**Kick-off memo: ceiling-mounted SCARA robot arm**

Our customers who build packing and assembly cells have no floor space left beside their conveyors. They want a four-axis SCARA robot arm that hangs above the belt. We expect to sell 150 a year for five years.

**Work**
- Reach 700 mm, payload 10 kg.
- With 10 kg and the elbow at any fixed angle, a 90° shoulder swing takes at most 1 s.
- Shoulder turns at least 200° each way, elbow 130°.
- Vertical stroke at least 180 mm, at 800 mm/s or more.
- Tool rotation with 20 N m peak torque.
- Repeatability ±0.03 mm in the plane.

**Place**
- It hangs from two beams with a 170 mm gap between them. Their undersides have M12 threads on 175 × 200 mm, with an 8 mm dowel 25 mm ahead of each.
- The robot may rise 240 mm above that mounting face, between the beams.
- With the tool raised, nothing may hang lower than 660 mm below the face. Lowered, the tool end must get down to at least 700 mm.
- Two people lift it into place: 50 kg at most.
- Indoors, 0 to 45 °C, IP40. No cable or hose may run outside the moving arm.

**Connections**
- Our separate cabinet holds the motor drivers and the stop circuit. It runs on 230 V and is laid out for 1,950 W of motors. One plug joins it to the robot.
- Existing tools clamp on a 25 mm round shaft end, 30 mm long. They need two 4 mm air lines and a 12-pole M12 socket on the arm.

**Money and means**
- Factory cost of the arm without cabinet: €5,000.
- We are a small builder of machined automation equipment. Tooling money is €50,000 for the whole programme, and one fitter assembles each robot with hand tools and an arbor press.

## Design

**What the swing costs**

The 90° swing with 10 kg sizes the joints. If I speed up for 0.45 s to 200°/s and slow down for 0.45 s, it takes 0.9 s. That is 7.8 rad/s² and, at the peak, ω² = 12.2.

I allow the outer link 4.4 kg m and 1.48 kg m² about the elbow. With 10 kg at 400 mm these become 8.4 and 3.08. The elbow must hold 3.08 × 7.8 + 0.3 × 8.4 × √(7.8² + 12.2²) = 60 N m at its worst angle. With the arm straight, the shoulder turns about 11 kg m², so it needs 11 × 7.8 = 86 N m.

**A tower that passes under the beams**

The lift needs height, and I add it up from the top of its foot plate, the plinth: buffer, 200 mm stroke, 3 mm overrun each way, a 45 mm nut body and the upper buffer reach 273 mm. A 15 mm top plate, a 29 mm brake and the roof bring the hood to 322 mm.

If all of that hung below the inner arm, the elbow could fold fully. But the hood's top would drop 165 mm, and the raised tool end would go from 598 to 763 mm below the mounting face, past the 660 allowed. So the hood stands up beside the inner arm and passes 15 mm under the base plate, 9.5 mm under the M12 heads. The price is that the hood meets the inner arm at about 150°, so the elbow stops at 145°.

I split the reach 300 + 400. Idler, roll motor, lift screw and tool shaft stand in a row at 148, 237, 305 and 400 mm from the elbow. With 350 + 350 the idler's floor plate would run 17 mm into the elbow's hatch.

**Joints with the cables through the middle**

No cable may run outside, so both joints need a hole on their axis. Planetary gearboxes are cheaper, but they have play and rarely such a hole. I take hollow strain wave units, 50 to 1, with their own crossed roller bearings: size 32 at the shoulder (216 N m peak) and size 25 at the elbow (98 N m). Hollow motors on the same axis would add height and cost. Standard servos stand beside the axis instead and drive through 1:1 belts.

The 1,950 W goes as 750 W to the shoulder and 400 W to each other axis. The shoulder motor stands shaft down, 95 mm behind the axis. That keeps the base and its connector to 209 mm above the mounting face.

At 86 N m, with a quarter lost in the gear, the shoulder belt pulls 86 / 50 / 0.75 / 0.035 = 66 N of its 162. The gear's full 216 N m would ask 165 N, so the motion planner stays at or below 203.

Acetal sleeves with 29 and 23 mm bores keep bundles of 20.4 and 18.2 mm off the spinning inputs. The robot cable takes 360° of twist per metre. I leave 0.83 m free at the shoulder, over half of it in a coil, and 0.51 m at the elbow, about half of it in a loop. That gives 225 / 0.83 = 271 and 145 / 0.51 = 284°/m.

**Lift and roll on one shaft**

A combined screw-and-spline shaft is compact, but it is dear and every roll move also needs the lift motor. I use a 25 mm hollow ball spline for the tool and a separate 15 × 20 ball screw 95 mm behind it. A bridge joins them, guided by ball bushes on two 12 mm rods.

The 20 mm lead gives 1,000 mm/s at 3,000 rpm, and the motor's rated torque still gives 1.27 × 2π / 0.02 = 399 N before losses. Lifting 12.4 kg at 10 m/s² takes 246 N, plus what the rotor needs. The driver is held to 500 N.

Above the screw the motor would hit the base plate, so it hangs under the arm in its own cover. Only this axis falls without power: 122 N on the screw is 0.39 N m, against a 1.5 N m spring brake.

For roll, one belt stage of 20 to 68 teeth gives about 3 × 1.27 × 3.4 = 13 N m peak, which is too little. A third strain wave unit would do it but costs more than belts. Two stages, 20:60 and 20:68, make 10.2 to 1. At 24 N m the long belt pulls 24 / 0.0541 = 443 N of its 450, and the short one 148 N of 162. The large wheel turns a steel hub in two angular contact bearings, and the hub carries the spline nut.

**Where the tooling money goes**

Cast arms would need patterns, cores and fixtures. Each arm is instead a sawn length of its own 6063 extrusion, with 8 mm decks and 6 mm sides, milled for its joints. The two dies have yet to be quoted against the €50,000. Flat 3 mm caps close the ends.

The column between elbow and outer arm is a C45 tube, 64 × 52 mm. The payload bends it by 39,200 × 124 / (206,000 × 465,000) = 0.00005 rad, or 0.02 mm at the tool; aluminium would give three times that.

The hood, the elbow motor's cover and the lift motor's cover are 3 mm ABS mouldings. Five years make 750 sets to carry the moulds, and plastic keeps the moving links light. The hood is screwed only at its foot and slides on two posts under its roof, because ABS grows more than the steel rods inside. The base cover doesn't move and takes the cabinet cable's pull, so it is sand-cast A356 from one pattern.

The rest suits a machining shop. Neck, flange, housing and wheels are turned 6061. Base plate, plinth, bridge and the idler's plate and bracket are milled 6061. Hub, idler shaft and collar are turned C45. Motor plates and sheet brackets are laser-cut steel.

**One fitter, and later one mechanic**

The fitter builds base, inner arm and outer arm as separate units. He reaches the neck's lower screws through a hatch in the inner arm, the column's upper ones through its own bore and its lower ones through a hatch in the outer arm. The idler unit goes in from below on its floor plate. Six plugs with different pole counts, two air unions and an earth terminal at the elbow part the outer arm's leads, so the elbow belt comes off over them. The base cover lifts off alone, because a bracket holds the connector plate and its wiring. The short roll belt comes out with the idler plate. The long one also needs the tool shaft and lift motor out, which I accept for a rare job.

**Against the memo**

- Reach and payload: met, 700 mm and 10 kg, which tilts the elbow bearing with at most 170 of 258 N m in the planned moves.
- 90° swing: met by calculation in 0.9 s if the payload is centred on the tool shaft, with 60 of 98 N m at the elbow and 86 of 216 at the shoulder. With the arm straight the gears see 86 and 44 N m, above their rated 76 and 39, so such swings need pauses between them. The link masses are estimates to confirm by weighing.
- Ranges: met, 225° and 145° each way. The elbow can give up to 15° of that to its hard stop.
- Stroke and speed: met, 200 mm and 1,000 mm/s.
- Roll torque: met, 24 N m.
- Repeatability: to be tested. Belts and spline play count here.
- Beams: met in nominal sizes. The cover is 158 mm wide and the bolt and dowel pattern is theirs. Whether four reamed holes go over four dowels depends on the beams' tolerance, which we must ask for; otherwise one hole must become a slot and two must be opened up.
- Heights: met by the robot itself. 209 mm above the face; tool end 598 mm below it when raised, 798 when lowered. That leaves 62 mm for the tool below the shaft; its length has to be asked. The cabinet cable's plug sits on the connector housing's rim, at 192 mm, and has to fit in the 48 mm above it, which is to be tested.
- Mass: met, 43 of 50 kg.
- IP40: to be tested. The shaft's 14 mm bore would leave the hood open from below, where IP40 must keep out a 1 mm wire. A rubber plug, 14.4 mm across and so squeezed by 0.4 mm, closes its upper end without a gap and leaves the tool end free. The 1.5 mm running gap round the roll hub, with a sealed bearing behind it, is to be tested.
- 0 to 45 °C: to be tested, mainly the hood's sliding fit. Standard servos are usually rated to 40 °C in open air, so the torque they keep at 45 °C in closed covers has to be worked out.
- No outside cables: met for the robot's own, missed for the tool's. Its cable and air lines start under the elbow and run from there to the tool outside the arm. May they stay there, or must they go through the shaft's 14 mm bore, for which a moving loop in the hood and a sealed way past the plug would have to be worked out?
- One plug; 230 V and 1,950 W: met.
- Tool connections: met. 36 mm of shaft is free; air and socket are under the elbow.
- One fitter with hand tools and an arbor press: to be tested on the first robot.
- Cost and tooling money: not costed. Extruded arms, standard servos, belts for roll and the separate screw serve it. Quotes for parts, dies, moulds and pattern must be added up before release.

Weak spots: the long roll belt has almost no reserve at 24 N m, nor has the shoulder belt at 203 (155 of 162 N). The memo's loads ask only 370 and 66 N of them, so both limits must come down. A caught tool at 500 N tilts the elbow bearing with an estimated 233 of 258 N m. That limit must drop too, toward the 312 N that lifting the payload takes. Shoulder, elbow and roll have no hard stops and rely on the controller. If it fails, the shoulder can tear the power leads that run through it and the elbow can drive the hood into the inner arm. The roll can wind up the tool's outside lines, and a stop or breakaway for that is still to be designed. We won't release the robot until both joints have buffered hard stops, the shoulder's a dragged one because it turns through 450°. The blow these must take has to be worked out, and the elbow's must be spent before the hood touches at about 150°. The model doesn't have these stops yet, nor a loop in the hood for the tool's lines, and its elbow still turns the full 145° each way.

design.py (build123d, millimetres) builds the pieces and their assembly, and ends with product, the parts list, where each made piece names the folder of its shop programs. Its other words: bodies: what moves as one, the first standing still; joins: how the copies of a body hold; joints: a tree, each at 0 in the pose drawn; flexible: thin and springy; stops: copies that meet at the end of a range; couples: gears, screws, belts and cables; cables: drawn only; order: each copy with the way it comes from, and how far; show: about six seconds of the product at work; stands: false if it is held, hung or bolted down; mounted: what a wall, door or bench holds; in_place: wound, tied or threaded where it sits; yearly: how many are made in a year; spec: the ratings, loads, sizes and flows of such a product; drives: what moves each axis; tools: tool points with their payload; unit: two parts of one bought reducer or screw. Part 1 of 4:

FILE: design.py
"""Ceiling-mounted SCARA robot: four axes, 700 mm reach, 10 kg payload."""

import math
from collections import namedtuple
from functools import cache, partial
from itertools import accumulate
from types import SimpleNamespace as Sizes

from build123d import *


# ---------------------------------------------------------------- axes
INNER_REACH = 300  # shoulder to elbow
OUTER_REACH = 400  # elbow to quill
ARM_LEVEL = 403  # underside of the inner arm above the floor; all levels below count from it
SHOULDER_POSE, ELBOW_POSE = -4, 4
SHOULDER_SWING, ELBOW_SWING, ROLL_SWING = 225, 145, 360  # each way from straight ahead
STROKE, STROKE_UP = 200, 5
OVERTRAVEL = 3  # from each end of the stroke, where the controller stops it, to its buffer
LIFT_RANGE = [STROKE_UP - STROKE - OVERTRAVEL, STROKE_UP + OVERTRAVEL]
RATIO = 50  # both strain wave reducers
LEAD = 20  # ball screw

# ---------------------------------------------------------------- fits and fasteners
SLIP = 0.04  # off a pilot's diameter
GRIP = 0.01  # on a pressed bearing journal, and off one that is pushed in and clamped
SLEEVE_GRIP, BUFFER_GRIP = 0.1, 0.4  # on acetal, on urethane and rubber
SEAT, LIGHT_SEAT = 0.02, 0.01  # off a bearing's seat in aluminium: N7, and M7 for the small thin-ringed ones
LEAD_IN = 0.5
PITCH = {3: 0.5, 4: 0.7, 5: 0.8}  # screws go in with medium threadlocker, except in plastic covers; earth screws have lock washers
CLEARANCE = {3: 3.4, 4: 4.5, 5: 5.5, 12: 13.5}
COUNTERBORE = {3: 6, 4: 8, 5: 9.5, 12: 20}
COUNTERSINK = 2.24  # times the thread, ISO 10642
DRILL_POINT = 140
DOWEL_D, DOWEL_L, DOWEL_DEPTH = 6, 14, 8  # ISO 2338
DOWEL_SEAT = DOWEL_D - 0.02  # P7: the dowels hang from their blind seats and are held by the press alone
SPOT_D, SPOT_DEPTH = 10, 0.3  # under each earth terminal
LOW = (Align.CENTER, Align.CENTER, Align.MIN)
HIGH = (Align.CENTER, Align.CENTER, Align.MAX)
FLIP = Rot(180, 0, 0)
UP, DOWN, AHEAD, BACK = [0, 0, 1], [0, 0, -1], [1, 0, 0], [-1, 0, 0]

# kind: "tap", "clear", "sunk" (counterbored by sink), "cone" (countersunk), "ream" or "drill"; at: the mouths, each with -z into the metal
Holes = namedtuple("Holes", "kind size at depth blind sink", defaults=(False, 0))


def circle(d, count, start=0, x=0):
    return [(x + d / 2 * math.cos(a := math.radians(start + 360 * k / count)), d / 2 * math.sin(a)) for k in range(count)]


def both(*points):
    """Each point and its mirror image across the link's centre plane."""
    return [(x, side * y) for x, y in points for side in (1, -1)]


def above(points, z):
    return [Pos(x, y, z) for x, y in points]


def below(points, z):
    return [Pos(x, y, z) * FLIP for x, y in points]


def facing(way, *points):
    return [Location(Plane(p, z_dir=way)) for p in points]


def seats(holes):
    """Where the heads of the screws bear."""
    return [at * Pos(0, 0, -holes.sink) for at in holes.at]


def earth_spot(at):
    """A spot face of bare metal, masked from the paint.."""
    return Holes("drill", SPOT_D, at, SPOT_DEPTH)


def pilot_depth(holes):
    """How deep the drill's full diameter goes in a blind hole."""
    return holes.depth + (3 * PITCH[holes.size] if holes.kind == "tap" else 1.5 if holes.kind == "ream" else 0)


def pilot_size(holes):
    return {"tap": holes.size - PITCH.get(holes.size, 0), "ream": round(holes.size - 0.2, 1), "drill": holes.size}.get(holes.kind) or CLEARANCE[holes.size]


def half_section(corners):
    """Half of a turned section from (diameter, z) corners; a third value chamfers the corner, or rounds it if negative."""
    with BuildSketch() as section:
        Polygon(*[(c[0] / 2, c[1]) for c in corners], align=None)
        for d, z, size in (c for c in corners if len(c) > 2):
            corner = section.vertices().sort_by_distance((d / 2, z))[0]
            chamfer(corner, size) if size > 0 else fillet(corner, -size)
    return Plane.XZ * section.sketch


def hole_shapes(holes):
    d = holes.size if holes.kind in ("tap", "ream") else pilot_size(holes)
    mouth = [(d, 0)]
    if holes.kind == "sunk":
        mouth = [(COUNTERBORE[holes.size], 0), (COUNTERBORE[holes.size], -holes.sink), (d, -holes.sink)]
    if holes.kind == "cone":
        mouth = [(COUNTERSINK * holes.size, 0), (d, (d - COUNTERSINK * holes.size) / 2)]
    floor = [(d, -holes.depth), (0, -holes.depth)]
    if holes.blind:
        core, deep = pilot_size(holes), pilot_depth(holes)
        floor = [(d, -holes.depth), *[(core, -holes.depth), (core, -deep)] * (core < d), (0, -deep - core / 2 / math.tan(math.radians(DRILL_POINT / 2)))]
    shape = Solid.revolve(half_section([(0, 0), *mouth, *floor]).face(), 360, Axis.Z)
    return [at * shape for at in holes.at]


def drill(*groups):
    """Cuts groups of holes into the piece being built."""
    for holes in groups:
        add(hole_shapes(holes), mode=Mode.SUBTRACT)


def bore(d, low, high, at=(0, 0)):
    with Locations((*at, low)):
        Cylinder(d / 2, high - low, align=LOW, mode=Mode.SUBTRACT)


def boss(d, low, high, at=(0, 0)):
    with Locations((*at, low)):
        Cylinder(d / 2, high - low, align=LOW)


def block(x0, x1, y0, y1, z0, z1, mode=Mode.ADD):
    with Locations((x0, y0, z0)):
        Box(x1 - x0, y1 - y0, z1 - z0, align=Align.MIN, mode=mode)


def panel(x0, x1, width, radius, y=0):
    """A rectangle with round corners along x."""
    with BuildSketch() as plan:
        with Locations(((x0 + x1) / 2, y)):
            RectangleRounded(x1 - x0, width, radius)
    return plan.sketch


def slot(x, y, length, width):
    with BuildSketch() as plan:
        with Locations((x, y)):
            SlotOverall(length, width)
    return plan.sketch


def raise_plan(plan, low, high, mode=Mode.ADD):
    extrude(Pos(0, 0, low) * plan, high - low, dir=(0, 0, 1), mode=mode)


def lead_in(part, *mouths):
    """Chamfers the mouths of bores, each given as (diameter, x, y, z)."""
    rims = part.edges().filter_by(GeomType.CIRCLE)
    chamfer([e for e in rims for d, *at in mouths if abs(e.radius - d / 2) < 1e-3 and (e.arc_center - Vector(at)).length < 1e-3], LEAD_IN)


def tapped(holes):
    """The threads of a bought part."""
    return [thread(False, holes.size, at.position, (at * Pos(0, 0, -holes.depth)).position) for at in holes.at]


def thread(male, d, start, end, pitch=None):
    return {"male": male, "d": d, "pitch": pitch or PITCH[d], "from": list(start), "to": list(end)}


# ---------------------------------------------------------------- belts, HTD 5M
BELT_PITCH, BELT_BACK, BELT_LAND = 5, 1.2, 0.57  # back outside and land inside the pitch line
GROOVE = Sizes(depth=2.16, radius=1.55, flare=7, tip=0.48)  # the pulley groove of JB/T 7512.2: round bottom, flared flanks, tip radii
TOOTH = Sizes(height=2.06, radius=1.49, root=3.05)  # the belt's tooth; its root fillets are left out
NARROW, WIDE = 9, 25  # belt widths, for working pulls of 162 and 450 N
FACE_PLAY, RIM_T, RIM_OVER, PULLEY_HUB = 2, 1.5, 2, 8
Belt = namedtuple("Belt", "driver driven teeth width")
SHOULDER_BELT = Belt(44, 44, 82, NARROW)
ELBOW_BELT = Belt(36, 36, 82, NARROW)
FIRST_BELT = Belt(20, 60, 78, NARROW)  # roll motor to idler
SECOND_BELT = Belt(20, 68, 146, WIDE)  # idler to roll hub
TAKE_UP = 3  # every tensioned axis slides so far each way


def pitch_radius(teeth):
    return teeth * BELT_PITCH / (2 * math.pi)


def tip_diameter(teeth):
    return round(2 * (pitch_radius(teeth) - BELT_LAND), 2)


def rim_diameter(teeth):
    """The flange under a made wheel's teeth, which carries the belt's edge."""
    return round(tip_diameter(teeth) + 2 * RIM_OVER)


def half_groove(teeth):
    """One side of a groove that lies on +x: the centre of its bottom, the flank's two ends, the centre of the tip radius, and that radius's end on the tip circle."""
    tip, along = tip_diameter(teeth) / 2, Vector(1, 0).rotate(Axis.Z, GROOVE.flare)
    centre, across = Vector(tip - GROOVE.depth + GROOVE.radius, 0), along.rotate(Axis.Z, 90)
    start = centre + across * (GROOVE.radius + GROOVE.tip)
    corner = start + along * (math.sqrt((tip - GROOVE.tip) ** 2 - start.dot(across) ** 2) - start.dot(along))
    return Sizes(centre=centre, low=centre + across * GROOVE.radius, high=corner - across * GROOVE.tip, corner=corner, land=corner.normalized() * tip)


def belt_run(belt):
    """Distance between the axes, and the angle at which the runs spread."""
    r1, r2, span = pitch_radius(belt.driver), pitch_radius(belt.driven), 100
    for _ in range(30):
        spread = math.asin((r2 - r1) / span)
        span = (belt.teeth * BELT_PITCH - math.pi * (r1 + r2) - 2 * spread * (r2 - r1)) / (2 * math.cos(spread))
    return round(span, 2), spread


def mesh_angles(belt):
    """Where a groove of the driver and of the driven wheel stands, from the line between them."""
    span, spread = belt_run(belt)
    return 90 + math.degrees(spread), 90 + math.degrees(spread + span * math.cos(spread) / pitch_radius(belt.driven))


# ---------------------------------------------------------------- bought drive units, inside
BIG_MOTOR = Sizes(frame=80, length=105, pilot=70, pcd=90, shaft=19, stick=35, key=6, key_up=2.5, plugs=(58, 88))  # 750 W servo
MOTOR = Sizes(frame=60, length=88, pilot=50, pcd=70, shaft=14, stick=30, key=5, key_up=2, plugs=(52, 75))  # 400 W servo
MOTOR_FLANGE, MOTOR_PILOT_L, PLUG, PLUG_T, PLUG_SIDE = 7, 3, 14, 10, 8
BIG_REDUCER = Sizes(rim=147, rim_t=5, ring=142, ring_t=26, body=115, body_t=18, pcd=132, screw=5, sink=10, head=9, output=109, drop=39, out_pcd=72, socket=0,
                    shaft=44, bore=36, nose=54, nose_z=26.5, nose_pcd=45, nose_screw=4)  # size 32
REDUCER = Sizes(rim=115, rim_t=4.5, ring=110, ring_t=21, body=84, body_t=22, pcd=102, screw=4, sink=8, head=7.4, output=83, drop=24, out_pcd=57, socket=2.5,
                shaft=35, bore=29, nose=42, nose_z=31.5, nose_pcd=35.5, nose_screw=3)  # size 25
REDUCER_SCREWS, NOSE_SCREWS, OUTPUT_SOCKET = 12, 6, 44  # in flange and output alike; in the input
CORD, CORD_GROOVE, CORD_DEPTH = 1.5, 2.1, 1.15  # O-rings under the reducers' flanges
Bearing = namedtuple("Bearing", "bore outside width")
HUB_BEARING, QUILL_BEARING = Bearing(40, 62, 12), Bearing(20, 37, 9)  # 7908, 7904
IDLER_BEARING, TOP_BEARING = Bearing(12, 24, 6), Bearing(10, 26, 8)  # 6901, 6000
HUB_SEAT, QUILL_SEAT, YOKE_SEAT = HUB_BEARING.outside - SEAT, QUILL_BEARING.outside - SEAT, IDLER_BEARING.outside - LIGHT_SEAT


def motor_points(motor, x=0):
    return circle(motor.pcd, 4, 45, x)


def flange_points(unit, x=0):
    return circle(unit.pcd, REDUCER_SCREWS, 15, x)


def output_points(unit):
    return circle(unit.out_pcd, REDUCER_SCREWS, 15)


def flange_holes(unit):
    return Holes("clear", unit.screw, below(flange_points(unit), -unit.ring_t), unit.ring_t, sink=unit.sink)


def output_holes(unit):
    return Holes("tap", unit.screw, below(output_points(unit), -unit.drop), 2 * unit.screw)


def nose_holes(unit):
    return Holes("tap", unit.nose_screw, above(circle(unit.nose_pcd, NOSE_SCREWS), unit.nose_z), 2 * unit.nose_screw)


# ---------------------------------------------------------------- motor mounts
RAIL_BACK, RAIL_FRONT, RAIL_W, RAIL_H = -36, 48, 14, 34
LUG_T, LUG_H, RAIL_CLAMP = 10, 9, 22
MOUNT_T, MOUNT_PLAY = 6, 0.4
BIG_MOUNT = Sizes(motor=BIG_MOTOR, half=42, width=128, rail_y=56, rail_x=10, notch=0)
MOUNT = Sizes(motor=MOTOR, half=32, width=92, rail_y=39, rail_x=0, notch=24)
RAIL_HOLES = Sizes(
    foot=Holes("sunk", 5, above([(-9, 0), (9, 0)], RAIL_H), RAIL_H, sink=11),
    clamp=Holes("tap", 5, above([(-RAIL_CLAMP, 0), (RAIL_CLAMP, 0)], RAIL_H), 15, True),
    push=Holes("tap", 4, facing((1, 0, 0), (RAIL_FRONT, 0, RAIL_H + MOUNT_T / 2)), LUG_T))


def rail_points(mount, x, along):
    return both(*[(x + mount.rail_x + dx, mount.rail_y) for dx in along])


def clamp_points(mount, x=0):
    return rail_points(mount, x, (-RAIL_CLAMP, RAIL_CLAMP))


def foot_points(mount, x):
    return rail_points(mount, x, [at.position.X for at in RAIL_HOLES.foot.at])


def mount_holes(mount):
    return Holes("tap", 5, above(motor_points(mount.motor), MOUNT_T), MOUNT_T)


# ---------------------------------------------------------------- base
PLATE_Z, PLATE_T = 180, 20
PLATE_BACK, PLATE_FRONT, PLATE_W, PLATE_R = -170, 80, 236, 10
CEILING_BOLTS, DOWEL_AHEAD, FRAME_EARTH_Y = both((-144, 100), (31, 100)), 25, 78
BASE_FLOOR = PLATE_Z + PLATE_T
SHOULDER_MOTOR_X = -belt_run(SHOULDER_BELT)[0]
BOX = Sizes(back=-157, front=69, width=158, height=168, lean=9, corner=7, edge=3, wall=5, tab=11, tab_t=5)
BOX_SCREWS = both((BOX.back - BOX.tab / 2, 60), (BOX.front + BOX.tab / 2, 60))
CONNECTOR_AT, CONNECTOR_CUT, CONNECTOR_PITCH = (-4, -33), (65, 35), (83, 32)  # size 10B bulkhead housing
CONNECTOR_SCREWS = [(side * CONNECTOR_PITCH[0] / 2, y) for side in (1, -1) for y in (CONNECTOR_PITCH[1] / 2, -CONNECTOR_PITCH[1] / 2)]
CONNECTOR_FLANGE, INSERT_DROP = 4, 16
UNION_HOLE, BASE_UNIONS = 12.5, [(22, 20), (0, 20)]
# The connector plate's plug lies flush in the roof
ROOF_PLATE = Sizes(back=-55, front=47, width=122, corner=6, notch=(33, -5), lap=14, flange=6, t=12, play=0.3, lead=1.5, pad=14, screws=[(-62, 42), (-62, -42), (40, 42), (40, 3)])
PLUG_H = ROOF_PLATE.t - ROOF_PLATE.flange
UNION_POCKET = (-12, 34, 24, 10, 20)  # from, to, width, corner, y
EARTH_BAR = Sizes(at=(-46, 23), length=76, width=9, t=6, ways=8, pitch=7, way=4.2, fixing=66, head=5.5, head_t=3)  # under the connector plate
EARTH_WAYS = [(k - (EARTH_BAR.ways - 1) / 2) * EARTH_BAR.pitch for k in range(EARTH_BAR.ways)]
SHOULDER_BUNDLE = 20.4  # the shoulder's eleven leads where they are tied
PORTAL = Sizes(x=14, t=3, radius=3, width=ROOF_PLATE.width, height=BOX.height - ROOF_PLATE.t, gap=88, gap_h=32, foot=42, tie_z=100, tie_y=SHOULDER_BUNDLE / 2 + 0.6,
               window=(-52, 44), sill=112, shelf=-38)
SHELF_SCREWS = both((-4, 56.5), (-30, 56.5))
PORTAL_SCREWS = both((32, 56))
BOARD = Sizes(length=112, width=50, t=1.6, corner=2, pins=18.5, z=73, stand=8, holes=both((-51, 20), (51, 20)), trunk=-34, encoders=(-12, 5, 22, 39))
HOLDER = Sizes(at=(26, -13), screws=[(-2.75, -6), (-49.25, 6)], hole=2.6)  # AA cell holder, from its plus pin
EARTH_AT = (0, -67)
PLATE_HOLES = Sizes(
    ceiling=Holes("sunk", 12, below(CEILING_BOLTS, 0), PLATE_T, sink=9),  # ISO 4762 M12 on a spring washer stands 5.5 proud, 9.5 clear of the hood
    dowels=Holes("ream", 8, below([(x + DOWEL_AHEAD, y) for x, y in CEILING_BOLTS], 0), PLATE_T),  # ahead of the bolts, so that the base mounts one way only
    reducer=Holes("tap", 5, below(flange_points(BIG_REDUCER), 0), 11, True),
    rails=Holes("tap", 5, above(foot_points(BIG_MOUNT, SHOULDER_MOTOR_X), PLATE_T), 10, True),
    small=Holes("tap", 4, above([*BOX_SCREWS, *PORTAL_SCREWS, EARTH_AT], PLATE_T), 9, True),
    earth_spot=earth_spot(above([EARTH_AT], PLATE_T)),
    frame_earth=Holes("tap", 4, facing((1, 0, 0), (PLATE_FRONT, FRAME_EARTH_Y, PLATE_T / 2)), 8, True))
BOX_HOLES = Holes("cone", 4, above(BOX_SCREWS, BOX.tab_t), BOX.tab_t)
BOX_ROOF_HOLES = Holes("cone", 4, above(ROOF_PLATE.screws, BOX.height), PLUG_H)
ROOF_PLATE_HOLES = Sizes(
    shelf=Holes("cone", 3, above(SHELF_SCREWS, ROOF_PLATE.t), ROOF_PLATE.t),
    connector=Holes("tap", 4, above([(CONNECTOR_AT[0] + x, CONNECTOR_AT[1] + y) for x, y in CONNECTOR_SCREWS], ROOF_PLATE.t), ROOF_PLATE.t),
    unions=Holes("drill", UNION_HOLE, above(BASE_UNIONS, ROOF_PLATE.t), ROOF_PLATE.t),
    roof=Holes("tap", 4, above(ROOF_PLATE.screws, ROOF_PLATE.flange), ROOF_PLATE.flange),
    earth_bar=Holes("tap", 4, [Pos(*EARTH_BAR.at) * at for at in below(both((0, EARTH_BAR.fixing / 2)), 0)], 7.5, True))
PORTAL_HOLES = Sizes(
    feet=Holes("clear", 4, above(PORTAL_SCREWS, PORTAL.t), PORTAL.t),
    tie=Holes("drill", 5.5, facing((-1, 0, 0), *[(PORTAL.x, side * PORTAL.tie_y, PORTAL.tie_z) for side in (1, -1)]), PORTAL.t),
    shelf=Holes("tap", 3, above(SHELF_SCREWS, PORTAL.height), PORTAL.t),
    stands=Holes("drill", 4.2, facing((-1, 0, 0), *[(PORTAL.x, u, BOARD.z + v) for u, v in BOARD.holes]), PORTAL.t))

# ---------------------------------------------------------------- arms: extruded sections with barrelled sides
DECK, SIDE_WALL, ARM_EDGE, ROOM_R = 8, 6, 1.5, 3  # walls
CAP_T, HATCH_T = 3, 3
INNER = Sizes(back=-77, front=364, height=84, flat=148, width=159, screw_y=70, screw_in=4.5, hatch=116)
OUTER = Sizes(back=-76, front=458, height=70, flat=118, width=128, screw_y=55, screw_in=4, hatch=90)
HATCH_LAP = 10
OUTER_TOP = -178
OUTER_Z = OUTER_TOP - OUTER.height
OUTER_FLOOR = OUTER_Z + DECK
STRAP = Sizes(t=2, radius=2, width=20, waist=18, notch=5, tip=-10, web=12, rise=10, heel=41, screws=(23, 34))  # harness bracket
BUNDLE = 18.2  # the elbow's nine leads where they are tied
BRANCH = 5.5  # its branches, three leads side by side
INNER_TIES = [(225, 56.5, -1), (170, -56.5, -1), (70, -56.5, 1)]  # x, y, the way the bracket's foot points: the elbow motor's branch, the trunk, the end of the shoulder's coil
OUTER_TIES = [(44, 42, 1), (92, -42, -1), (210, 42, 1)]  # the end of the elbow's loop, the lift's branch, the roll's branch
CLINCH = Sizes(d=7.9, height=2, hole=5.4, shank=0.9)  # M4 self-clinching nut
STRAP_HOLES = Holes("drill", CLINCH.hole, above([(x, 0) for x in STRAP.screws], STRAP.t), STRAP.t)


def cap_points(arm):
    return [(y, z) for y in (arm.screw_y, -arm.screw_y) for z in (arm.screw_in, arm.height - arm.screw_in)]


def end_holes(arm):
    ends = [at for way, x in ((1, arm.front), (-1, arm.back)) for at in facing((way, 0, 0), *[(x, y, z) for y, z in cap_points(arm)])]
    return Holes("tap", 3, ends, 10, True)


def cap_holes(arm):
    return Holes("cone", 3, above([(y, z - arm.height / 2) for y, z in cap_points(arm)], CAP_T), CAP_T)


def hatch_points(arm):
    return circle(arm.hatch + HATCH_LAP, 4, 45)


def hatch_holes(arm):
    return Holes("cone", 3, below(hatch_points(arm), 0), HATCH_T)


def strap_points(ties):
    return [(x + way * dx, y) for x, y, way in ties for dx in STRAP.screws]


# ---------------------------------------------------------------- shoulder: neck and sleeve
NECK = Sizes(d=119, rim=113, shoulder=53.5, socket=3, bore=84, flange=12, spigot=90, spigot_l=4, pcd=105, count=12, seat=34, collar=50)
NECK_H = PLATE_Z - BIG_REDUCER.drop - INNER.height
NECK_POINTS, NECK_DOWEL = circle(NECK.pcd, NECK.count, 15), [(NECK.pcd / 2, 0)]
SLEEVE_COLLAR, SLEEVE_SEAT, SLEEVE_WALL = 3, 9, 2
NECK_PROFILE = [(NECK.bore, -NECK.spigot_l, LEAD_IN), (NECK.spigot - SLIP, -NECK.spigot_l, LEAD_IN), (NECK.spigot - SLIP, 0), (NECK.d, 0, LEAD_IN), (NECK.d, NECK.shoulder, 1.5),
                (NECK.rim, NECK.shoulder), (NECK.rim, NECK_H + NECK.socket, LEAD_IN), (BIG_REDUCER.output, NECK_H + NECK.socket, LEAD_IN), (BIG_REDUCER.output, NECK_H),
                (NECK.collar, NECK_H), (NECK.collar, NECK_H - SLEEVE_COLLAR), (NECK.seat, NECK_H - SLEEVE_COLLAR, LEAD_IN), (NECK.seat, NECK_H - NECK.flange), (NECK.bore, NECK_H - NECK.flange, -1)]
NECK_HOLES = Sizes(
    top=Holes("clear", 5, above(output_points(BIG_REDUCER), NECK_H), NECK.flange),
    foot=Holes("tap", 5, below(NECK_POINTS, 0), 14, True),
    dowel=Holes("ream", DOWEL_SEAT, below(NECK_DOWEL, 0), DOWEL_DEPTH, True))


def sleeve_profile(seat, collar, length):
    """Origin on top of the collar; the tube rises through the reducer."""
    tube, low = seat - 1, -SLEEVE_COLLAR - SLEEVE_SEAT
    return [(tube - 2 * SLEEVE_WALL, low, 1), (seat + SLEEVE_GRIP, low, LEAD_IN), (seat + SLEEVE_GRIP, -SLEEVE_COLLAR), (collar - 0.5, -SLEEVE_COLLAR), (collar - 0.5, 0), (tube, 0),
            (tube, length, LEAD_IN), (tube - 2 * SLEEVE_WALL, length, 1)]


SHOULDER_SLEEVE = sleeve_profile(NECK.seat, NECK.collar, 89)


def input_wheel(unit, belt, low, socket):
    """A toothed wheel that sits over the reducer's input nose."""
    rim, hub, top = rim_diameter(belt.driven), unit.nose + 8, low + belt.width + FACE_PLAY
    profile = [(unit.bore, 0), (unit.nose, 0), (unit.nose, -socket, LEAD_IN), (hub, -socket, LEAD_IN), (hub, low - RIM_T), (rim, low - RIM_T), (rim, top), (unit.bore, top, LEAD_IN)]
    return Sizes(profile=profile, teeth=belt.driven, low=low, top=top, phase=mesh_angles(belt)[1], holes=Holes("clear", unit.nose_screw, above(circle(unit.nose_pcd, NOSE_SCREWS), top), top))


SHOULDER_WHEEL, ELBOW_WHEEL = input_wheel(BIG_REDUCER, SHOULDER_BELT, 4, 3), input_wheel(REDUCER, ELBOW_BELT, -3, 8)

# ---------------------------------------------------------------- inner arm
ELBOW_MOTOR_X = INNER_REACH - belt_run(ELBOW_BELT)[0]
LID = Sizes(back=138, front=331, width=105, height=57, lean=2.5, corner=5, edge=5, wall=3, tab=11, tab_t=3.5, root=1)
LID_X = (LID.back + LID.front) / 2
LID_SCREWS = both((LID.back - LID.tab / 2, 40), (LID.front + LID.tab / 2, 40))
INNER_WINDOW = Sizes(back=145, step=237, front=325, width=94, narrow=72, corner=8)  # wide for the motor, narrow under the plug plate
INNER_EARTH, DECK_EARTH = (254, 25), (318, 42)  # the wire from the base ends on the floor, the wire to the outer arm starts on the deck

# The plug plate bridges the window. Every lead to the outer arm is plugged into it, and its tab holds them on the elbow's axis.
PLUG_PLATE = Sizes(back=220, front=284, width=94, corner=4, t=2, radius=2, tab=24, tab_h=22, tie_z=16, x=246, pitch=(17, 22), screws=both((254, 42), (277, 42)))
TAB_X = INNER_REACH - BUNDLE / 2 - PLUG_PLATE.t  # the tab's back
Break = namedtuple("Break", "column row poles")  # no two plugs have the same number of poles; air has none, and passes a union
BREAKS = {"roll power": Break(-1, 0, 4), "brake": Break(-1, -1, 2), "roll encoder": Break(0, -1, 8), "first air": Break(1, -1, 0), "second air": Break(1, 0, 0),
          "lift encoder": Break(1, 1, 10), "lift power": Break(0, 1, 6), "tool": Break(0, 0, 12)}
BREAK_AT = {lead: (PLUG_PLATE.x + place.column * PLUG_PLATE.pitch[0], place.row * PLUG_PLATE.pitch[1]) for lead, place in BREAKS.items()}
SOCKET = Sizes(pitch=3, ends=4, width=8, wall=1, play=0.15, tail=6, mouth=11, deep=8, top=19, flange=2, barb=0.6, latch=3.4)  # two rows of poles; levels from the plate's underside
PLUG_UNIONS = [BREAK_AT[lead] for lead, place in BREAKS.items() if not place.poles]
GUARD = Sizes(back=221, front=323, width=62, corner=4, t=2, way=30, drop=35, posts=[(229, 24), *both((280, 24))])  # hangs from the plug plate, between the leads and the belt
GUARD_HOLES = Holes("drill", CLEARANCE[3], below(GUARD.posts, 0), GUARD.t)
PLUG_PLATE_HOLES = Sizes(
    deck=Holes("drill", CLEARANCE[4], above(PLUG_PLATE.screws, PLUG_PLATE.t), PLUG_PLATE.t),
    posts=Holes("drill", CLEARANCE[3], above(GUARD.posts, PLUG_PLATE.t), PLUG_PLATE.t),
    unions=Holes("drill", UNION_HOLE, above(PLUG_UNIONS, PLUG_PLATE.t), PLUG_PLATE.t))
INNER_HOLES = Sizes(
    neck=Holes("clear", 5, above(NECK_POINTS, INNER.height), DECK),
    dowel=Holes("ream", DOWEL_D, above(NECK_DOWEL, INNER.height), DECK),
    lid=Holes("tap", 4, above(LID_SCREWS, INNER.height), DECK),
    hatch=Holes("tap", 3, below(hatch_points(INNER), HATCH_T), DECK - HATCH_T),
    reducer=Holes("tap", 4, below(flange_points(REDUCER, INNER_REACH), 0), DECK),
    rails=Holes("tap", 5, below(foot_points(MOUNT, ELBOW_MOTOR_X), 0), DECK),
    straps=Holes("cone", 4, below(strap_points(INNER_TIES), 0), DECK),
    earth=Holes("tap", 4, below([INNER_EARTH], 0), DECK),
    earth_spot=earth_spot(above([INNER_EARTH], DECK)),
    plugs=Holes("tap", 4, above([*PLUG_PLATE.screws, DECK_EARTH], INNER.height), DECK),
    deck_spot=earth_spot(above([DECK_EARTH], INNER.height)),
    ends=end_holes(INNER))

# ---------------------------------------------------------------- elbow: flange and column
FLANGE = Sizes(d=98, height=30, waist=5, cone=10, spigot_l=2.4, seat=28, collar=39, socket=32, socket_l=4)
COLUMN = Sizes(d=64, bore=52, web=12, way=26, plug_l=3.5, pcd=42, count=12, foot=109, foot_t=16, blend=10, spigot=60, spigot_l=4, foot_pcd=74, foot_count=16)
COLUMN_H = -REDUCER.drop - FLANGE.height - OUTER_TOP
COLUMN_WEB = COLUMN_H - COLUMN.web  # its screws are driven straight up the bore
FOOT_POINTS = circle(COLUMN.foot_pcd, COLUMN.foot_count, 180 / COLUMN.foot_count)
COLUMN_POINTS, COLUMN_DOWEL = circle(COLUMN.pcd, COLUMN.count), [(-47, 0)]
FLANGE_PROFILE = [(FLANGE.seat, FLANGE.socket_l - FLANGE.height), (FLANGE.socket, FLANGE.socket_l - FLANGE.height), (FLANGE.socket, -FLANGE.height, LEAD_IN), (FLANGE.d, -FLANGE.height, 1),
                  (FLANGE.d, -FLANGE.cone), (REDUCER.output, -FLANGE.waist), (REDUCER.output, 0, LEAD_IN), (OUTPUT_SOCKET - SLIP, 0), (OUTPUT_SOCKET - SLIP, FLANGE.spigot_l, LEAD_IN),
                  (FLANGE.collar, FLANGE.spigot_l), (FLANGE.collar, FLANGE.spigot_l - SLEEVE_COLLAR), (FLANGE.seat, FLANGE.spigot_l - SLEEVE_COLLAR, LEAD_IN)]
FLANGE_HOLES = Sizes(
    output=Holes("sunk", 4, below(output_points(REDUCER), -FLANGE.height), FLANGE.height, sink=12),
    column=Holes("tap", 5, below(COLUMN_POINTS, -FLANGE.height), 15, True))
COLUMN_PROFILE = [(COLUMN.bore, -COLUMN.spigot_l, 1), (COLUMN.spigot - SLIP, -COLUMN.spigot_l, LEAD_IN), (COLUMN.spigot - SLIP, 0), (COLUMN.foot, 0, LEAD_IN), (COLUMN.foot, COLUMN.foot_t, 1.5),
                  (COLUMN.d, COLUMN.foot_t, -COLUMN.blend), (COLUMN.d, COLUMN_H, LEAD_IN), (FLANGE.socket - SLIP, COLUMN_H), (FLANGE.socket - SLIP, COLUMN_H + COLUMN.plug_l, LEAD_IN),
                  (COLUMN.way, COLUMN_H + COLUMN.plug_l, 1), (COLUMN.way, COLUMN_WEB), (COLUMN.bore, COLUMN_WEB, -0.5)]
COLUMN_HOLES = Sizes(
    top=Holes("clear", 5, above(COLUMN_POINTS, COLUMN_H), COLUMN.web),
    foot=Holes("tap", 5, below(FOOT_POINTS, 0), COLUMN.foot_t + COLUMN.blend / 2),
    dowel=Holes("ream", DOWEL_SEAT, below(COLUMN_DOWEL, 0), DOWEL_DEPTH, True))
ELBOW_SLEEVE = sleeve_profile(FLANGE.seat, FLANGE.collar, 75)  # ends above the elbow guard

# ---------------------------------------------------------------- roll drive; levels from the outer arm's floor
IDLER_X = OUTER_REACH - belt_run(SECOND_BELT)[0]
ROLL_MOTOR_X = IDLER_X + belt_run(FIRST_BELT)[0]
YOKE = Sizes(back=-34, front=19, width=42, corner=4, relief=0.4, mouth=1, throat=-21, root=5.5, ledge=1.5, ledge_d=19, recess=4, recess_w=11, screws=both((-27.5, 13), (11, 15)))
PINION_L = 31  # over its hubs, which the bearings' inner rings clamp
YOKE_UPPER = YOKE.ledge + IDLER_BEARING.width + PINION_L
YOKE_H = YOKE_UPPER + IDLER_BEARING.width
SECOND_Z = YOKE_UPPER - PINION_L / 2
YOKE_GAP = PINION_L + 2 * YOKE.relief  # the cheeks stand back from the bearings' faces
CHEEKS = (SECOND_Z - YOKE_GAP / 2, SECOND_Z + YOKE_GAP / 2)
STOP = Sizes(x=IDLER_X + YOKE.back - 9, t=10, width=36, height=25, screw_z=19, screws=both((0, 12)))
YOKE_HOLES = Sizes(
    back=Holes("tap", 5, below(YOKE.screws[:2], 0), 10, True),
    front=Holes("tap", 5, below(YOKE.screws[2:], 0), CHEEKS[0]),
    pull=Holes("tap", 4, facing((-1, 0, 0), (YOKE.back, 0, STOP.screw_z)), YOKE.throat - YOKE.back))
STOP_HOLES = Sizes(
    feet=Holes("tap", 4, below(STOP.screws, 0), STOP.height),
    pull=Holes("clear", 4, facing((-1, 0, 0), (-STOP.t / 2, 0, STOP.screw_z)), STOP.t))
IDLER_COLLAR, IDLER_KEY, IDLER_KEY_UP = 15.5, 4, 1.8
IDLER_HEAD = Sizes(d=46, low=YOKE_H + 1, t=3.5, pcd=39, count=6)  # the wheel is screwed to it: 20 N m by friction against a peak of 7
IDLER_TOP = IDLER_HEAD.low + IDLER_HEAD.t
IDLER_END = YOKE.ledge + 0.5  # the shaft ends inside the lower bearing, so that the end screw clamps bearings and pinion
PINION_KEY_L = 16
PINION_KEY_Z = SECOND_Z - PINION_KEY_L / 2
IDLER_KEY_SEAT = IDLER_BEARING.bore / 2 - 2.5  # DIN 6885
IDLER_PROFILE = [(0, IDLER_END), (IDLER_BEARING.bore - GRIP, IDLER_END, LEAD_IN), (IDLER_BEARING.bore - GRIP, YOKE_H), (IDLER_COLLAR, YOKE_H), (IDLER_COLLAR, IDLER_HEAD.low, -0.5),
                 (IDLER_HEAD.d - SLIP, IDLER_HEAD.low), (IDLER_HEAD.d - SLIP, IDLER_TOP, LEAD_IN), (0, IDLER_TOP)]
IDLER_POINTS = circle(IDLER_HEAD.pcd, IDLER_HEAD.count)
IDLER_HOLES = Sizes(
    end=Holes("tap", 4, below([(0, 0)], IDLER_END), 10, True),
    wheel=Holes("tap", 3, above(IDLER_POINTS, IDLER_TOP), IDLER_HEAD.t))
IDLER_WHEEL = Sizes(teeth=FIRST_BELT.driven, web=3, phase=mesh_angles(FIRST_BELT)[1] + 180, skirt=80, skirt_l=3, bore=30)  # a bell over the bracket; the plug's fingers reach into its bore
IDLER_WHEEL.top = IDLER_TOP + IDLER_WHEEL.web
IDLER_WHEEL.low = IDLER_WHEEL.top - NARROW - FACE_PLAY
IDLER_WHEEL.profile = [(IDLER_WHEEL.bore, IDLER_TOP), (IDLER_HEAD.d, IDLER_TOP), (IDLER_HEAD.d, IDLER_HEAD.low, LEAD_IN), (IDLER_WHEEL.skirt, IDLER_HEAD.low),
                       (IDLER_WHEEL.skirt, IDLER_WHEEL.low - IDLER_WHEEL.skirt_l), (rim_diameter(IDLER_WHEEL.teeth), IDLER_WHEEL.low - IDLER_WHEEL.skirt_l, LEAD_IN),
                       (rim_diameter(IDLER_WHEEL.teeth), IDLER_WHEEL.top), (IDLER_WHEEL.bore, IDLER_WHEEL.top, LEAD_IN)]
IDLER_WHEEL.holes = Holes("cone", 3, above(IDLER_POINTS, IDLER_WHEEL.top), IDLER_WHEEL.web)
FIRST_Z = (IDLER_WHEEL.low + IDLER_WHEEL.top) / 2

# The idler unit stands on a plate in the arm's floor and comes out downward with it; a hatch under the roll pulley shows both belts.
IDLER_PLATE = Sizes(opening=(-53, 51, 102, 28), lap=(-60, 56, 110, 6), play=0.05, screws=both((-53.5, 40), (-42, 50), (40, 50), (50.5, 40)), pocket=10, pocket_depth=4.5)  # x from the idler
WASHER_RELIEF = Sizes(width=18, depth=1)  # the washer on the idler shaft's end turns clear of the plate
BELT_HATCH = Sizes(opening=(211, 251, 50, 8), lap=(206, 256, 72, 6), screws=both((216, 30.5), (246, 30.5)))
HATCH_PLAY = 0.3
IDLER_PLATE_HOLES = Sizes(
    lap=Holes("cone", 3, below(IDLER_PLATE.screws, 0), HATCH_T),
    stop=Holes("cone", 4, below([(STOP.x - IDLER_X + x, y) for x, y in STOP.screws], 0), DECK))
BELT_HATCH_HOLES = Holes("cone", 3, below(BELT_HATCH.screws, 0), HATCH_T)
DUCT = Sizes(back=205, front=335, inner=-26.5, outer=-52, height=8, way=14, way_y=-36, way_h=6, screws=[(211, -47.5), (329, -47.5)])  # takes the lift motor's leads under the long belt
DUCT_HOLES = Holes("tap", 4, below(DUCT.screws, 0), DUCT.height)

# quill and its bearing housing; levels from the outer arm's underside
QUILL = Sizes(d=25, bore=14, tip=-155, flat_l=20, flat=1, groove=3, groove_from=-105, run_out=12)  # the tracks run out under the collar
SPLINE = Sizes(d=42, end=-87, flange=64, flange_t=9, pcd=53, sink=5.5)
HOUSING = Sizes(d=90, height=37, spigot=70, skirt=73, ledge=4, ledge_d=57, pcd=80, count=6)
HUB = Sizes(flange=70, flange_t=7, rim=2, shoulder=46, bore=26, pcd=33, count=8, nose=8, shim=0.5)  # the shim is picked to preload the bearings
LOWER_HUB_BEARING = DECK - 2 * HUB_BEARING.width - HOUSING.ledge
SPLINE_TOP = -HOUSING.height + SPLINE.flange_t
HUB_TOP = DECK + HUB.nose
HOUSING_PROFILE = [(HOUSING.skirt, -HOUSING.height, LEAD_IN), (HOUSING.d, -HOUSING.height, 1), (HOUSING.d, 0, LEAD_IN), (HOUSING.spigot - SLIP, 0), (HOUSING.spigot - SLIP, DECK, LEAD_IN),
                   (HUB_SEAT, DECK, LEAD_IN), (HUB_SEAT, DECK - HUB_BEARING.width), (HOUSING.ledge_d, DECK - HUB_BEARING.width),
                   (HOUSING.ledge_d, LOWER_HUB_BEARING + HUB_BEARING.width), (HUB_SEAT, LOWER_HUB_BEARING + HUB_BEARING.width), (HUB_SEAT, LOWER_HUB_BEARING, LEAD_IN), (HOUSING.skirt, LOWER_HUB_BEARING)]
HOUSING_HOLES = Holes("tap", 4, above(circle(HOUSING.pcd, HOUSING.count, 30), 0), 10, True)
HUB_PROFILE = [(HUB.bore, SPLINE_TOP, LEAD_IN), (SPLINE.flange, SPLINE_TOP), (SPLINE.flange, SPLINE_TOP - HUB.rim, LEAD_IN), (HUB.flange, SPLINE_TOP - HUB.rim, LEAD_IN), (HUB.flange, SPLINE_TOP + HUB.flange_t, LEAD_IN),
               (HUB.shoulder, SPLINE_TOP + HUB.flange_t), (HUB.shoulder, LOWER_HUB_BEARING), (HUB_BEARING.bore + GRIP, LOWER_HUB_BEARING), (HUB_BEARING.bore + GRIP, DECK - 1),
               (HUB_BEARING.bore - SLIP, DECK - 0.5), (HUB_BEARING.bore - SLIP, HUB_TOP, LEAD_IN), (HUB.bore, HUB_TOP, LEAD_IN)]
HUB_HOLES = Sizes(
    top=Holes("tap", 3, above(circle(HUB.pcd, HUB.count), HUB_TOP), 8, True),
    nut=Holes("tap", 5, below(circle(SPLINE.pcd, 4, 45), SPLINE_TOP), HUB.flange_t))
SPLINE_HOLES = Holes("sunk", 5, below(circle(SPLINE.pcd, 4, 45), -HOUSING.height), SPLINE.flange_t, sink=SPLINE.sink)
ROLL_WHEEL = Sizes(teeth=SECOND_BELT.driven, low=DECK + SECOND_Z - (WIDE + FACE_PLAY) / 2, top=DECK + SECOND_Z + WIDE / 2, phase=mesh_angles(SECOND_BELT)[1], rim=109, dish=90, web=8)
ROLL_WHEEL.profile = [(HUB.bore, HUB_TOP), (HUB_BEARING.bore, HUB_TOP), (HUB_BEARING.bore, DECK + HUB.shim, LEAD_IN), (HUB.shoulder, DECK + HUB.shim, LEAD_IN), (HUB.shoulder, ROLL_WHEEL.low - RIM_T),
                      (ROLL_WHEEL.rim, ROLL_WHEEL.low - RIM_T), (ROLL_WHEEL.rim, ROLL_WHEEL.top), (ROLL_WHEEL.dish, ROLL_WHEEL.top),
                      (ROLL_WHEEL.dish, HUB_TOP + ROLL_WHEEL.web + 2, -1), (HUB.bore, HUB_TOP + ROLL_WHEEL.web + 2, LEAD_IN)]
ROLL_WHEEL.holes = Holes("clear", 3, above(circle(HUB.pcd, HUB.count), HUB_TOP + ROLL_WHEEL.web + 2), ROLL_WHEEL.web + 2)
COLLAR = Sizes(d=55, height=17, z=-119, slit=1.5, screw_x=-19.5, seat_y=8)
COLLAR_PROFILE = [(QUILL.d, 0, LEAD_IN), (COLLAR.d, 0, 1), (COLLAR.d, COLLAR.height, 1), (QUILL.d, COLLAR.height, LEAD_IN)]
COLLAR_SIDE = math.sqrt((COLLAR.d / 2) ** 2 - (-COLLAR.screw_x - COUNTERBORE[5] / 2) ** 2)
COLLAR_HOLES = Sizes(
    head=Holes("sunk", 5, facing((0, 1, 0), (COLLAR.screw_x, COLLAR_SIDE, COLLAR.height / 2)), COLLAR_SIDE, sink=COLLAR_SIDE - COLLAR.seat_y),
    thread=Holes("tap", 5, facing((0, 1, 0), (COLLAR.screw_x, 0, COLLAR.height / 2)), COLLAR_SIDE))

# ---------------------------------------------------------------- lift drive; x from the quill, levels from the plinth's top
SCREW_X = -95
LIFT_X = OUTER_REACH + SCREW_X
PLINTH = Sizes(back=-211, shoulder=42, nose=57, width=110, height=21, corner=2, well=(-201, -126, 100, 3.5), floor=4, quill=44, rod_depth=12)
PLINTH_Z = OUTER_TOP + PLINTH.height
SUPPORT = Sizes(pilot=36, pilot_l=17, square=44, d=54, height=10, pcd=44, sink=4, core=19)  # FK12, screwed under the plinth with its pilot up
SUPPORT_TOP, SUPPORT_END = SUPPORT.pilot_l - PLINTH.height, -PLINTH.height - SUPPORT.height
SUPPORT_ROOM = SUPPORT_TOP + 0.5
SCREW = Sizes(d=15, journal=12, journal_end=-40, drive=10, drive_end=-58, stub=8)
NUT = Sizes(d=32, length=45, flange=53, flange_t=10, flats=33, pcd=43)
# An overrun at full speed with the payload brings 9.5 J, rotor included, and squeezes a buffer 3.9 mm with 4.9 kN; steel would meet only after 7.
BUFFER = Sizes(d=30, bore=20, height=14, sunk=2)  # the lower one stands on the support's housing, the upper one is sunk in the top plate
BUSH = Sizes(d=21, length=30, ledge=2, way=16)  # LM12UU
ROD_D, RODS = 12, both((SCREW_X - 9, 30))
BRIDGE = Sizes(height=BUSH.ledge + BUSH.length, beam=46, back=-119, lobe=27, blend=6, ledge_d=32)
TOP = Sizes(t=15, back=-29, width=88, corner=4, cheek=(0, 16), web=1.5, rod_depth=6, posts=both((1, 35)), post=25)
TOP_FLOAT = 1  # from the top bearing down to its ledge; upward its circlip has 1.5 to the brake, and the stack of sizes under them is good to 0.6
BRAKE = Sizes(d=56, length=29, pcd=48, flange=3, disc=5, air=0.35, hub=14, hub_l=10, sink=3.5)
COUPLING = Sizes(d=32, length=38, z=12)
NUT_Z = SUPPORT_TOP + BUFFER.height + OVERTRAVEL + STROKE - STROKE_UP
BRIDGE_Z = NUT_Z + NUT.flange_t
TOP_Z = NUT_Z + NUT.length + STROKE_UP + OVERTRAVEL + BUFFER.height - BUFFER.sunk
TOP_BEARING_Z = TOP_Z + BUFFER.sunk + TOP.web + TOP_FLOAT
ROD_L = PLINTH.rod_depth + TOP_Z + TOP.rod_depth
NUT_POINTS = both(*[(side * NUT.pcd / 2 * math.cos(math.radians(30)), NUT.pcd / 4) for side in (1, -1)])
PLINTH_SCREWS, PLINTH_DOWELS = both((-86, 44), (-42, 43)), both((-64, 43))
BRAKE_WAY = (-120, 40)
CONDUIT = Sizes(d=5, wall=0.5, seat=5.1, depth=8, way=4.2)  # holds the brake's lead clear of the bridge; shut in between plinth and top plate
CONDUIT_L = TOP_Z + 2 * CONDUIT.depth - 0.3
MOTOR_WAY = (28, 11, MOTOR.frame / 2 + PLUG_T / 2 + 0.5)  # slot for the roll motor's leads: length, width, y
PULLEY_WAY = (46, 40)
PLINTH_MOTOR_X = ROLL_MOTOR_X - OUTER_REACH
HOOD_TAB = Sizes(width=60, t=3.5, notch=61, screws=both((-206, 20)))  # the hood is screwed down at its foot, by a tab that lies flush in the rear ledge
PLINTH_HOLES = Sizes(
    hood=Holes("tap", 3, above(HOOD_TAB.screws, -HOOD_TAB.t), 10, True),
    screws=Holes("sunk", 5, above(PLINTH_SCREWS, 0), PLINTH.height, sink=8),
    dowels=Holes("ream", DOWEL_SEAT, below(PLINTH_DOWELS, -PLINTH.height), DOWEL_DEPTH, True),
    support=Holes("tap", 4, below(circle(SUPPORT.pcd, 4, 45, SCREW_X), -PLINTH.height), 12, True),
    rods=Holes("sunk", 5, below(RODS, -PLINTH.height), PLINTH.height - PLINTH.rod_depth, sink=5.5),
    motor=Holes("clear", 5, above(clamp_points(MOUNT, PLINTH_MOTOR_X), PLINTH.floor - PLINTH.height), PLINTH.floor),
    conduit=Holes("drill", CONDUIT.seat, above([BRAKE_WAY], 0), CONDUIT.depth, True),
    brake=Holes("drill", CONDUIT.way, above([BRAKE_WAY], 0), PLINTH.height),
    push=Holes("tap", 4, facing((-1, 0, 0), (PLINTH.back, 0, PLINTH.floor - PLINTH.height + MOUNT_T / 2)), PLINTH.well[0] - PLINTH.back))
SUPPORT_HOLES = Holes("sunk", 4, above(circle(SUPPORT.pcd, 4, 45), SUPPORT.height), SUPPORT.height, sink=SUPPORT.sink)
ROD_PROFILE = [(0, 0), (ROD_D - 0.02, 0, LEAD_IN), (ROD_D - 0.02, ROD_L, LEAD_IN), (0, ROD_L)]
ROD_HOLES = Holes("tap", 5, [*below([(0, 0)], 0), *above([(0, 0)], ROD_L)], 11, True)
BRIDGE_HOLES = Holes("tap", 5, below([(SCREW_X + x, y) for x, y in NUT_POINTS], 0), 12, True)
KEEPER_HOLES = Holes("tap", 4, above(both((SCREW_X - 18, 17.4)), BRIDGE.height), 8, True)  # a washer laps over each bush
TOP_RODS = [(x - SCREW_X, y) for x, y in RODS]
TOP_HOLES = Sizes(
    rods=Holes("sunk", 5, above(TOP_RODS, TOP.t), TOP.t - TOP.rod_depth, sink=5.5),
    brake=Holes("tap", 3, above(circle(BRAKE.pcd, 3, 60), TOP.t), TOP.t),
    conduit=Holes("drill", CONDUIT.seat, below([(BRAKE_WAY[0] - SCREW_X, BRAKE_WAY[1])], 0), CONDUIT.depth, True),
    lead=Holes("drill", CONDUIT.way, below([(BRAKE_WAY[0] - SCREW_X, BRAKE_WAY[1])], 0), TOP.t),
    posts=Holes("tap", 4, above(TOP.posts, TOP.t), TOP.t))

# ---------------------------------------------------------------- hood; x from the quill, levels from the plinth's top
HOOD = Sizes(back=-201, tower=-129, width=100, height=322, step=89, wall=3, root=1.5, edge=4, step_r=9, roof_edge=11, side_end=27, cheek=(49.5, 35), nose=54)
HOOD.draft = math.tan(math.radians(0.6))  # its walls lean so that it leaves the mould
HOOD.brake_r = 4.5  # inside the roof's rear corner, which stays clear of the brake when the hood shrinks in the cold
HOOD_BAND = Sizes(root=(-84, 42), side=(-20, 38), corner=(32.5, 29.5), nose=40.5, blend=17, edge=2.5)  # the middle layer's plan

HOOD_NOSE = Sizes(root=(-84, 39), side=(-20, 34.5), corner=(29, 26), nose=36.5, blend=14)  # the innermost layer's plan
BACK_SWEEP = [(-80, 177), (-77, 132), (-69, 95), (-55, 65), (-36, 42), (-12, 29), (27, 23), (60, 20)]  # x, z where the back layer ends
BAND_SWEEP = [(-26, 217), (-23, 172), (-16, 136), (-7, 109), (5, 88), (19, 79), (35, 78), (60, 78)]  # where the middle layer ends
FORK = Sizes(bore=9.2, wall=1.5, lap=5, mouth=2, draft=1)  # slides on a post, so that the hood is free to grow with heat; open toward the brake
TONGUE = Sizes(length=60, drop=3, play=0.4)
NOSE_TONGUE = Sizes(x=8, length=20, slot_l=28, slot_w=4, slot_depth=3.5)  # keeps the hood's nose from swaying, and slides along its slot in the plinth
NOSE_SLOTS = both((NOSE_TONGUE.x, (PLINTH.well[2] - NOSE_TONGUE.slot_w) / 2))

# ---------------------------------------------------------------- outer arm and the lift motor's cover
POD = Sizes(back=-46, front=35, width=88, depth=114, back_r=30, front_r=14, wall=3, edge=2, lip_front=41, lip_w=106, lip_t=7, lip_r=4, blend=3, boss=12)
POD_PANEL = Sizes(width=58, proud=2, length=102, corner=2)  # raised on the cover's front
POD.lean = 2  # draft over its depth
POD_SCREWS = both((-41, 46), (34, 46))
POD_HOLES = Holes("sunk", 4, below(POD_SCREWS, -POD.lip_t - POD.blend), POD.lip_t + POD.blend, sink=4.2 + POD.blend)
LIFT_WAY = (-28, 16, 14, 4, -37.5)  # window for the lift motor's leads
WHEEL_WINDOW, SUPPORT_WINDOW, PLUG_HOLE = 100, 56, 22
HATCH_UNIONS = both((28, -12))
USER_AT, USER_HOLE = (7, 0), 16.2  # M12 socket for the tool's signals and supply
OUTER_EARTH, EARTH_NOTCH = (47, 0), 12  # under the top deck, reached through a notch in the hatch's opening
on_arm = lambda points, x=OUTER_REACH: [(x + u, v) for u, v in points]
ROUND_DOWEL, SLOTTED_DOWEL = on_arm(PLINTH_DOWELS)  # one places the plinth; the other only clocks it, in a slot that points at the first
DOWEL_SLOT = Sizes(length=DOWEL_D + 1, width=DOWEL_D + 0.02)
OUTER_HOLES = Sizes(
    column=Holes("clear", 5, above(FOOT_POINTS, OUTER.height), DECK),
    dowels=Holes("ream", DOWEL_D, above([*COLUMN_DOWEL, ROUND_DOWEL], OUTER.height), DECK),
    plinth=Holes("tap", 5, above([*on_arm(PLINTH_SCREWS), *clamp_points(MOUNT, ROLL_MOTOR_X)], OUTER.height), DECK),
    brake=Holes("drill", 7, above(on_arm([BRAKE_WAY]), OUTER.height), DECK),
    earth=Holes("tap", 4, above([OUTER_EARTH], OUTER.height), DECK),
    earth_spot=earth_spot(below([OUTER_EARTH], OUTER.height - DECK)),
    hatch=Holes("tap", 3, below([*hatch_points(OUTER), *on_arm(IDLER_PLATE.screws, IDLER_X), *BELT_HATCH.screws], HATCH_T), DECK - HATCH_T),
    straps=Holes("cone", 4, below(strap_points(OUTER_TIES), 0), DECK),
    duct=Holes("cone", 4, below(DUCT.screws, 0), DECK),
    motor=Holes("tap", 5, below(motor_points(MOTOR, LIFT_X), 0), DECK),
    pod=Holes("tap", 4, below(on_arm(POD_SCREWS, LIFT_X), 0), DECK),
    housing=Holes("clear", 4, below(circle(HOUSING.pcd, HOUSING.count, 30, OUTER_REACH), 0), DECK),
    ends=end_holes(OUTER))
PORT_HOLES = [Holes("drill", UNION_HOLE, below(HATCH_UNIONS, 0), HATCH_T), Holes("drill", USER_HOLE, below([USER_AT], 0), HATCH_T)]


# ================================================================ made pieces
def tapered_box(box, inset=0, past=0):
    """A cover that leans in on all four sides, with round corners and a round top edge; with inset, the room inside it."""
    slope, top = box.lean / box.height, box.height - inset
    levels = [(-past, inset - past * slope), (top, inset + top * slope)]
    with BuildPart() as cover:
        loft([Pos(0, 0, z) * panel(box.back + lean, box.front - lean, box.width - 2 * lean, max(box.corner - inset, 4)) for z, lean in levels])
        fillet(cover.edges().group_by(Axis.Z)[-1], min(box.edge, 3) if inset else box.edge - 0.5)
    return cover.part


def box_tabs(box):
    return panel(box.back - box.tab, box.front + box.tab, box.width - 2, 3)


def plate_plan():
    return panel(PLATE_BACK, PLATE_FRONT, PLATE_W, PLATE_R)


def make_base_plate():
    with BuildPart() as plate:
        raise_plan(plate_plan(), 0, PLATE_T)
        bore(BIG_REDUCER.body, 0, PLATE_T)
        lead_in(plate, (BIG_REDUCER.body, 0, 0, 0))
        drill(*vars(PLATE_HOLES).values())
    return plate.part


def connector_window():
    return panel(CONNECTOR_AT[0] - CONNECTOR_CUT[0] / 2, CONNECTOR_AT[0] + CONNECTOR_CUT[0] / 2, CONNECTOR_CUT[1], 3.5, CONNECTOR_AT[1])


def connector_plate_plan(play=0):
    (x, y), side = ROOF_PLATE.notch, ROOF_PLATE.width / 2
    with BuildSketch() as plan:
        Polygon((ROOF_PLATE.back, -side), (ROOF_PLATE.front, -side), (ROOF_PLATE.front, y), (x, y), (x, side), (ROOF_PLATE.back, side), align=None)
        fillet(plan.vertices(), ROOF_PLATE.corner)
        if play:
            offset(amount=play)
    return plan.sketch


def connector_flange_plan():
    return panel(ROOF_PLATE.back - ROOF_PLATE.lap, ROOF_PLATE.front, ROOF_PLATE.width, ROOF_PLATE.corner)


def roof_pads(stock=0):
    with BuildPart() as pads:
        with BuildSketch(Plane.XY.offset(BOX.height - BOX.wall)):
            with Locations(ROOF_PLATE.screws):
                Circle(ROOF_PLATE.pad / 2)
        extrude(amount=BOX.wall - PLUG_H - stock, taper=45)
    return pads.part


def make_base_cover():  # lifts off over the connector; its foot, its pads and their seats are masked from the paint, which earths it
    with BuildPart() as cover:
        add(tapered_box(BOX))
        raise_plan(box_tabs(BOX), 0, BOX.tab_t)
        add(tapered_box(BOX, BOX.wall, 1), mode=Mode.SUBTRACT)
        add(roof_pads())
        raise_plan(connector_plate_plan(ROOF_PLATE.play), BOX.height - PLUG_H, BOX.height, Mode.SUBTRACT)
        drill(BOX_HOLES, BOX_ROOF_HOLES)
    return cover.part


def make_connector_plate():  # stays on the board bracket with all its leads while the cover is off; bare underneath, for the earth bar
    with BuildPart() as plate:
        raise_plan(connector_flange_plan(), 0, ROOF_PLATE.flange)
        raise_plan(connector_plate_plan(), ROOF_PLATE.flange, ROOF_PLATE.t)
        chamfer(plate.edges().group_by(Axis.Z)[-1], ROOF_PLATE.lead)  # finds the cover's window
        raise_plan(connector_window(), 0, ROOF_PLATE.t, Mode.SUBTRACT)
        raise_plan(panel(*UNION_POCKET), 0, ROOF_PLATE.flange, Mode.SUBTRACT)
        drill(*vars(ROOF_PLATE_HOLES).values())
    return plate.part


def bent_strip(corners, t, radius, width):
    """Sheet along a line of (x, z) corners on its middle, bent at each; centred on y."""
    with BuildPart() as strip:
        with BuildSketch(Plane.XZ):
            with BuildLine():
                FilletPolyline(*corners, radius=radius + t / 2)
            trace(line_width=t)
        extrude(amount=width / 2, both=True)
    return strip.part


def make_board_bracket():  # bridges the shoulder wheel, carries the board, holds the connector plate ready for the cover, and ties the harness
    x, z, top = PORTAL.x + PORTAL.t / 2, PORTAL.t / 2, PORTAL.height - PORTAL.t / 2
    with BuildPart() as bracket:
        add(bent_strip([(PORTAL.shelf, top), (x, top), (x, z), (PORTAL.foot, z)], PORTAL.t, PORTAL.radius, PORTAL.width))
        block(0, PORTAL.foot, -PORTAL.gap / 2, PORTAL.gap / 2, 0, PORTAL.gap_h, Mode.SUBTRACT)
        block(PORTAL.shelf, PORTAL.foot, *PORTAL.window, PORTAL.sill, PORTAL.height, Mode.SUBTRACT)
        drill(*vars(PORTAL_HOLES).values())
    return bracket.part


def make_battery_board():
    with BuildPart() as board:
        raise_plan(panel(-BOARD.length / 2, BOARD.length / 2, BOARD.width, BOARD.corner), 0, BOARD.t)
        drill(Holes("drill", 3.2, above(BOARD.holes, BOARD.t), BOARD.t), Holes("drill", HOLDER.hole, [Pos(*HOLDER.at) * at for at in above(HOLDER.screws, BOARD.t)], BOARD.t))
    return board.part


def make_harness_bracket():  # origin on the floor under the tie
    x, z = STRAP.web + STRAP.t / 2, STRAP.t / 2
    with BuildPart() as bracket:
        add(bent_strip([(STRAP.tip, STRAP.rise + z), (x, STRAP.rise + z), (x, z), (STRAP.heel, z)], STRAP.t, STRAP.radius, STRAP.width))
        for y in (STRAP.waist / 2, -STRAP.width / 2):
            block(-STRAP.notch / 2, STRAP.notch / 2, y, y + (STRAP.width - STRAP.waist) / 2, STRAP.rise, STRAP.rise + STRAP.t, Mode.SUBTRACT)
        drill(STRAP_HOLES)
    return bracket.part


def socket_length(poles):
    return poles / 2 * SOCKET.pitch + SOCKET.ends


def plug_plate_plan():
    """The flat part, with the sockets' cut-outs."""
    with BuildSketch() as plan:
        add(panel(PLUG_PLATE.back, PLUG_PLATE.front, PLUG_PLATE.width, PLUG_PLATE.corner))
        for lead, place in BREAKS.items():
            if place.poles:
                with Locations(BREAK_AT[lead]):
                    Rectangle(SOCKET.width + 2 * SOCKET.play, socket_length(place.poles) + 2 * SOCKET.play, mode=Mode.SUBTRACT)
    return plan.sketch


def make_plug_plate():
    x, z = TAB_X + PLUG_PLATE.t / 2, PLUG_PLATE.t / 2
    with BuildPart() as plate:
        raise_plan(plug_plate_plan(), 0, PLUG_PLATE.t)
        add(bent_strip([(PLUG_PLATE.front, z), (x, z), (x, PLUG_PLATE.tab_h)], PLUG_PLATE.t, PLUG_PLATE.radius, PLUG_PLATE.tab))
        with Locations(above(both((x, PLUG_PLATE.tab / 2)), PLUG_PLATE.tie_z)):  # notches for the tie
            Box(2 * PLUG_PLATE.t, PLUG_PLATE.tab - STRAP.waist, STRAP.notch, mode=Mode.SUBTRACT)
        drill(*vars(PLUG_PLATE_HOLES).values())
    return plate.part


def guard_plan():
    with BuildSketch() as plan:
        add(panel(GUARD.back, GUARD.front, GUARD.width, GUARD.corner))
        with Locations((INNER_REACH, 0)):
            Circle(GUARD.way / 2, mode=Mode.SUBTRACT)
    return plan.sketch


def make_elbow_guard():  # the sleeve stands up through it
    with BuildPart() as guard:
        raise_plan(guard_plan(), 0, GUARD.t)
        drill(GUARD_HOLES)
    return guard.part
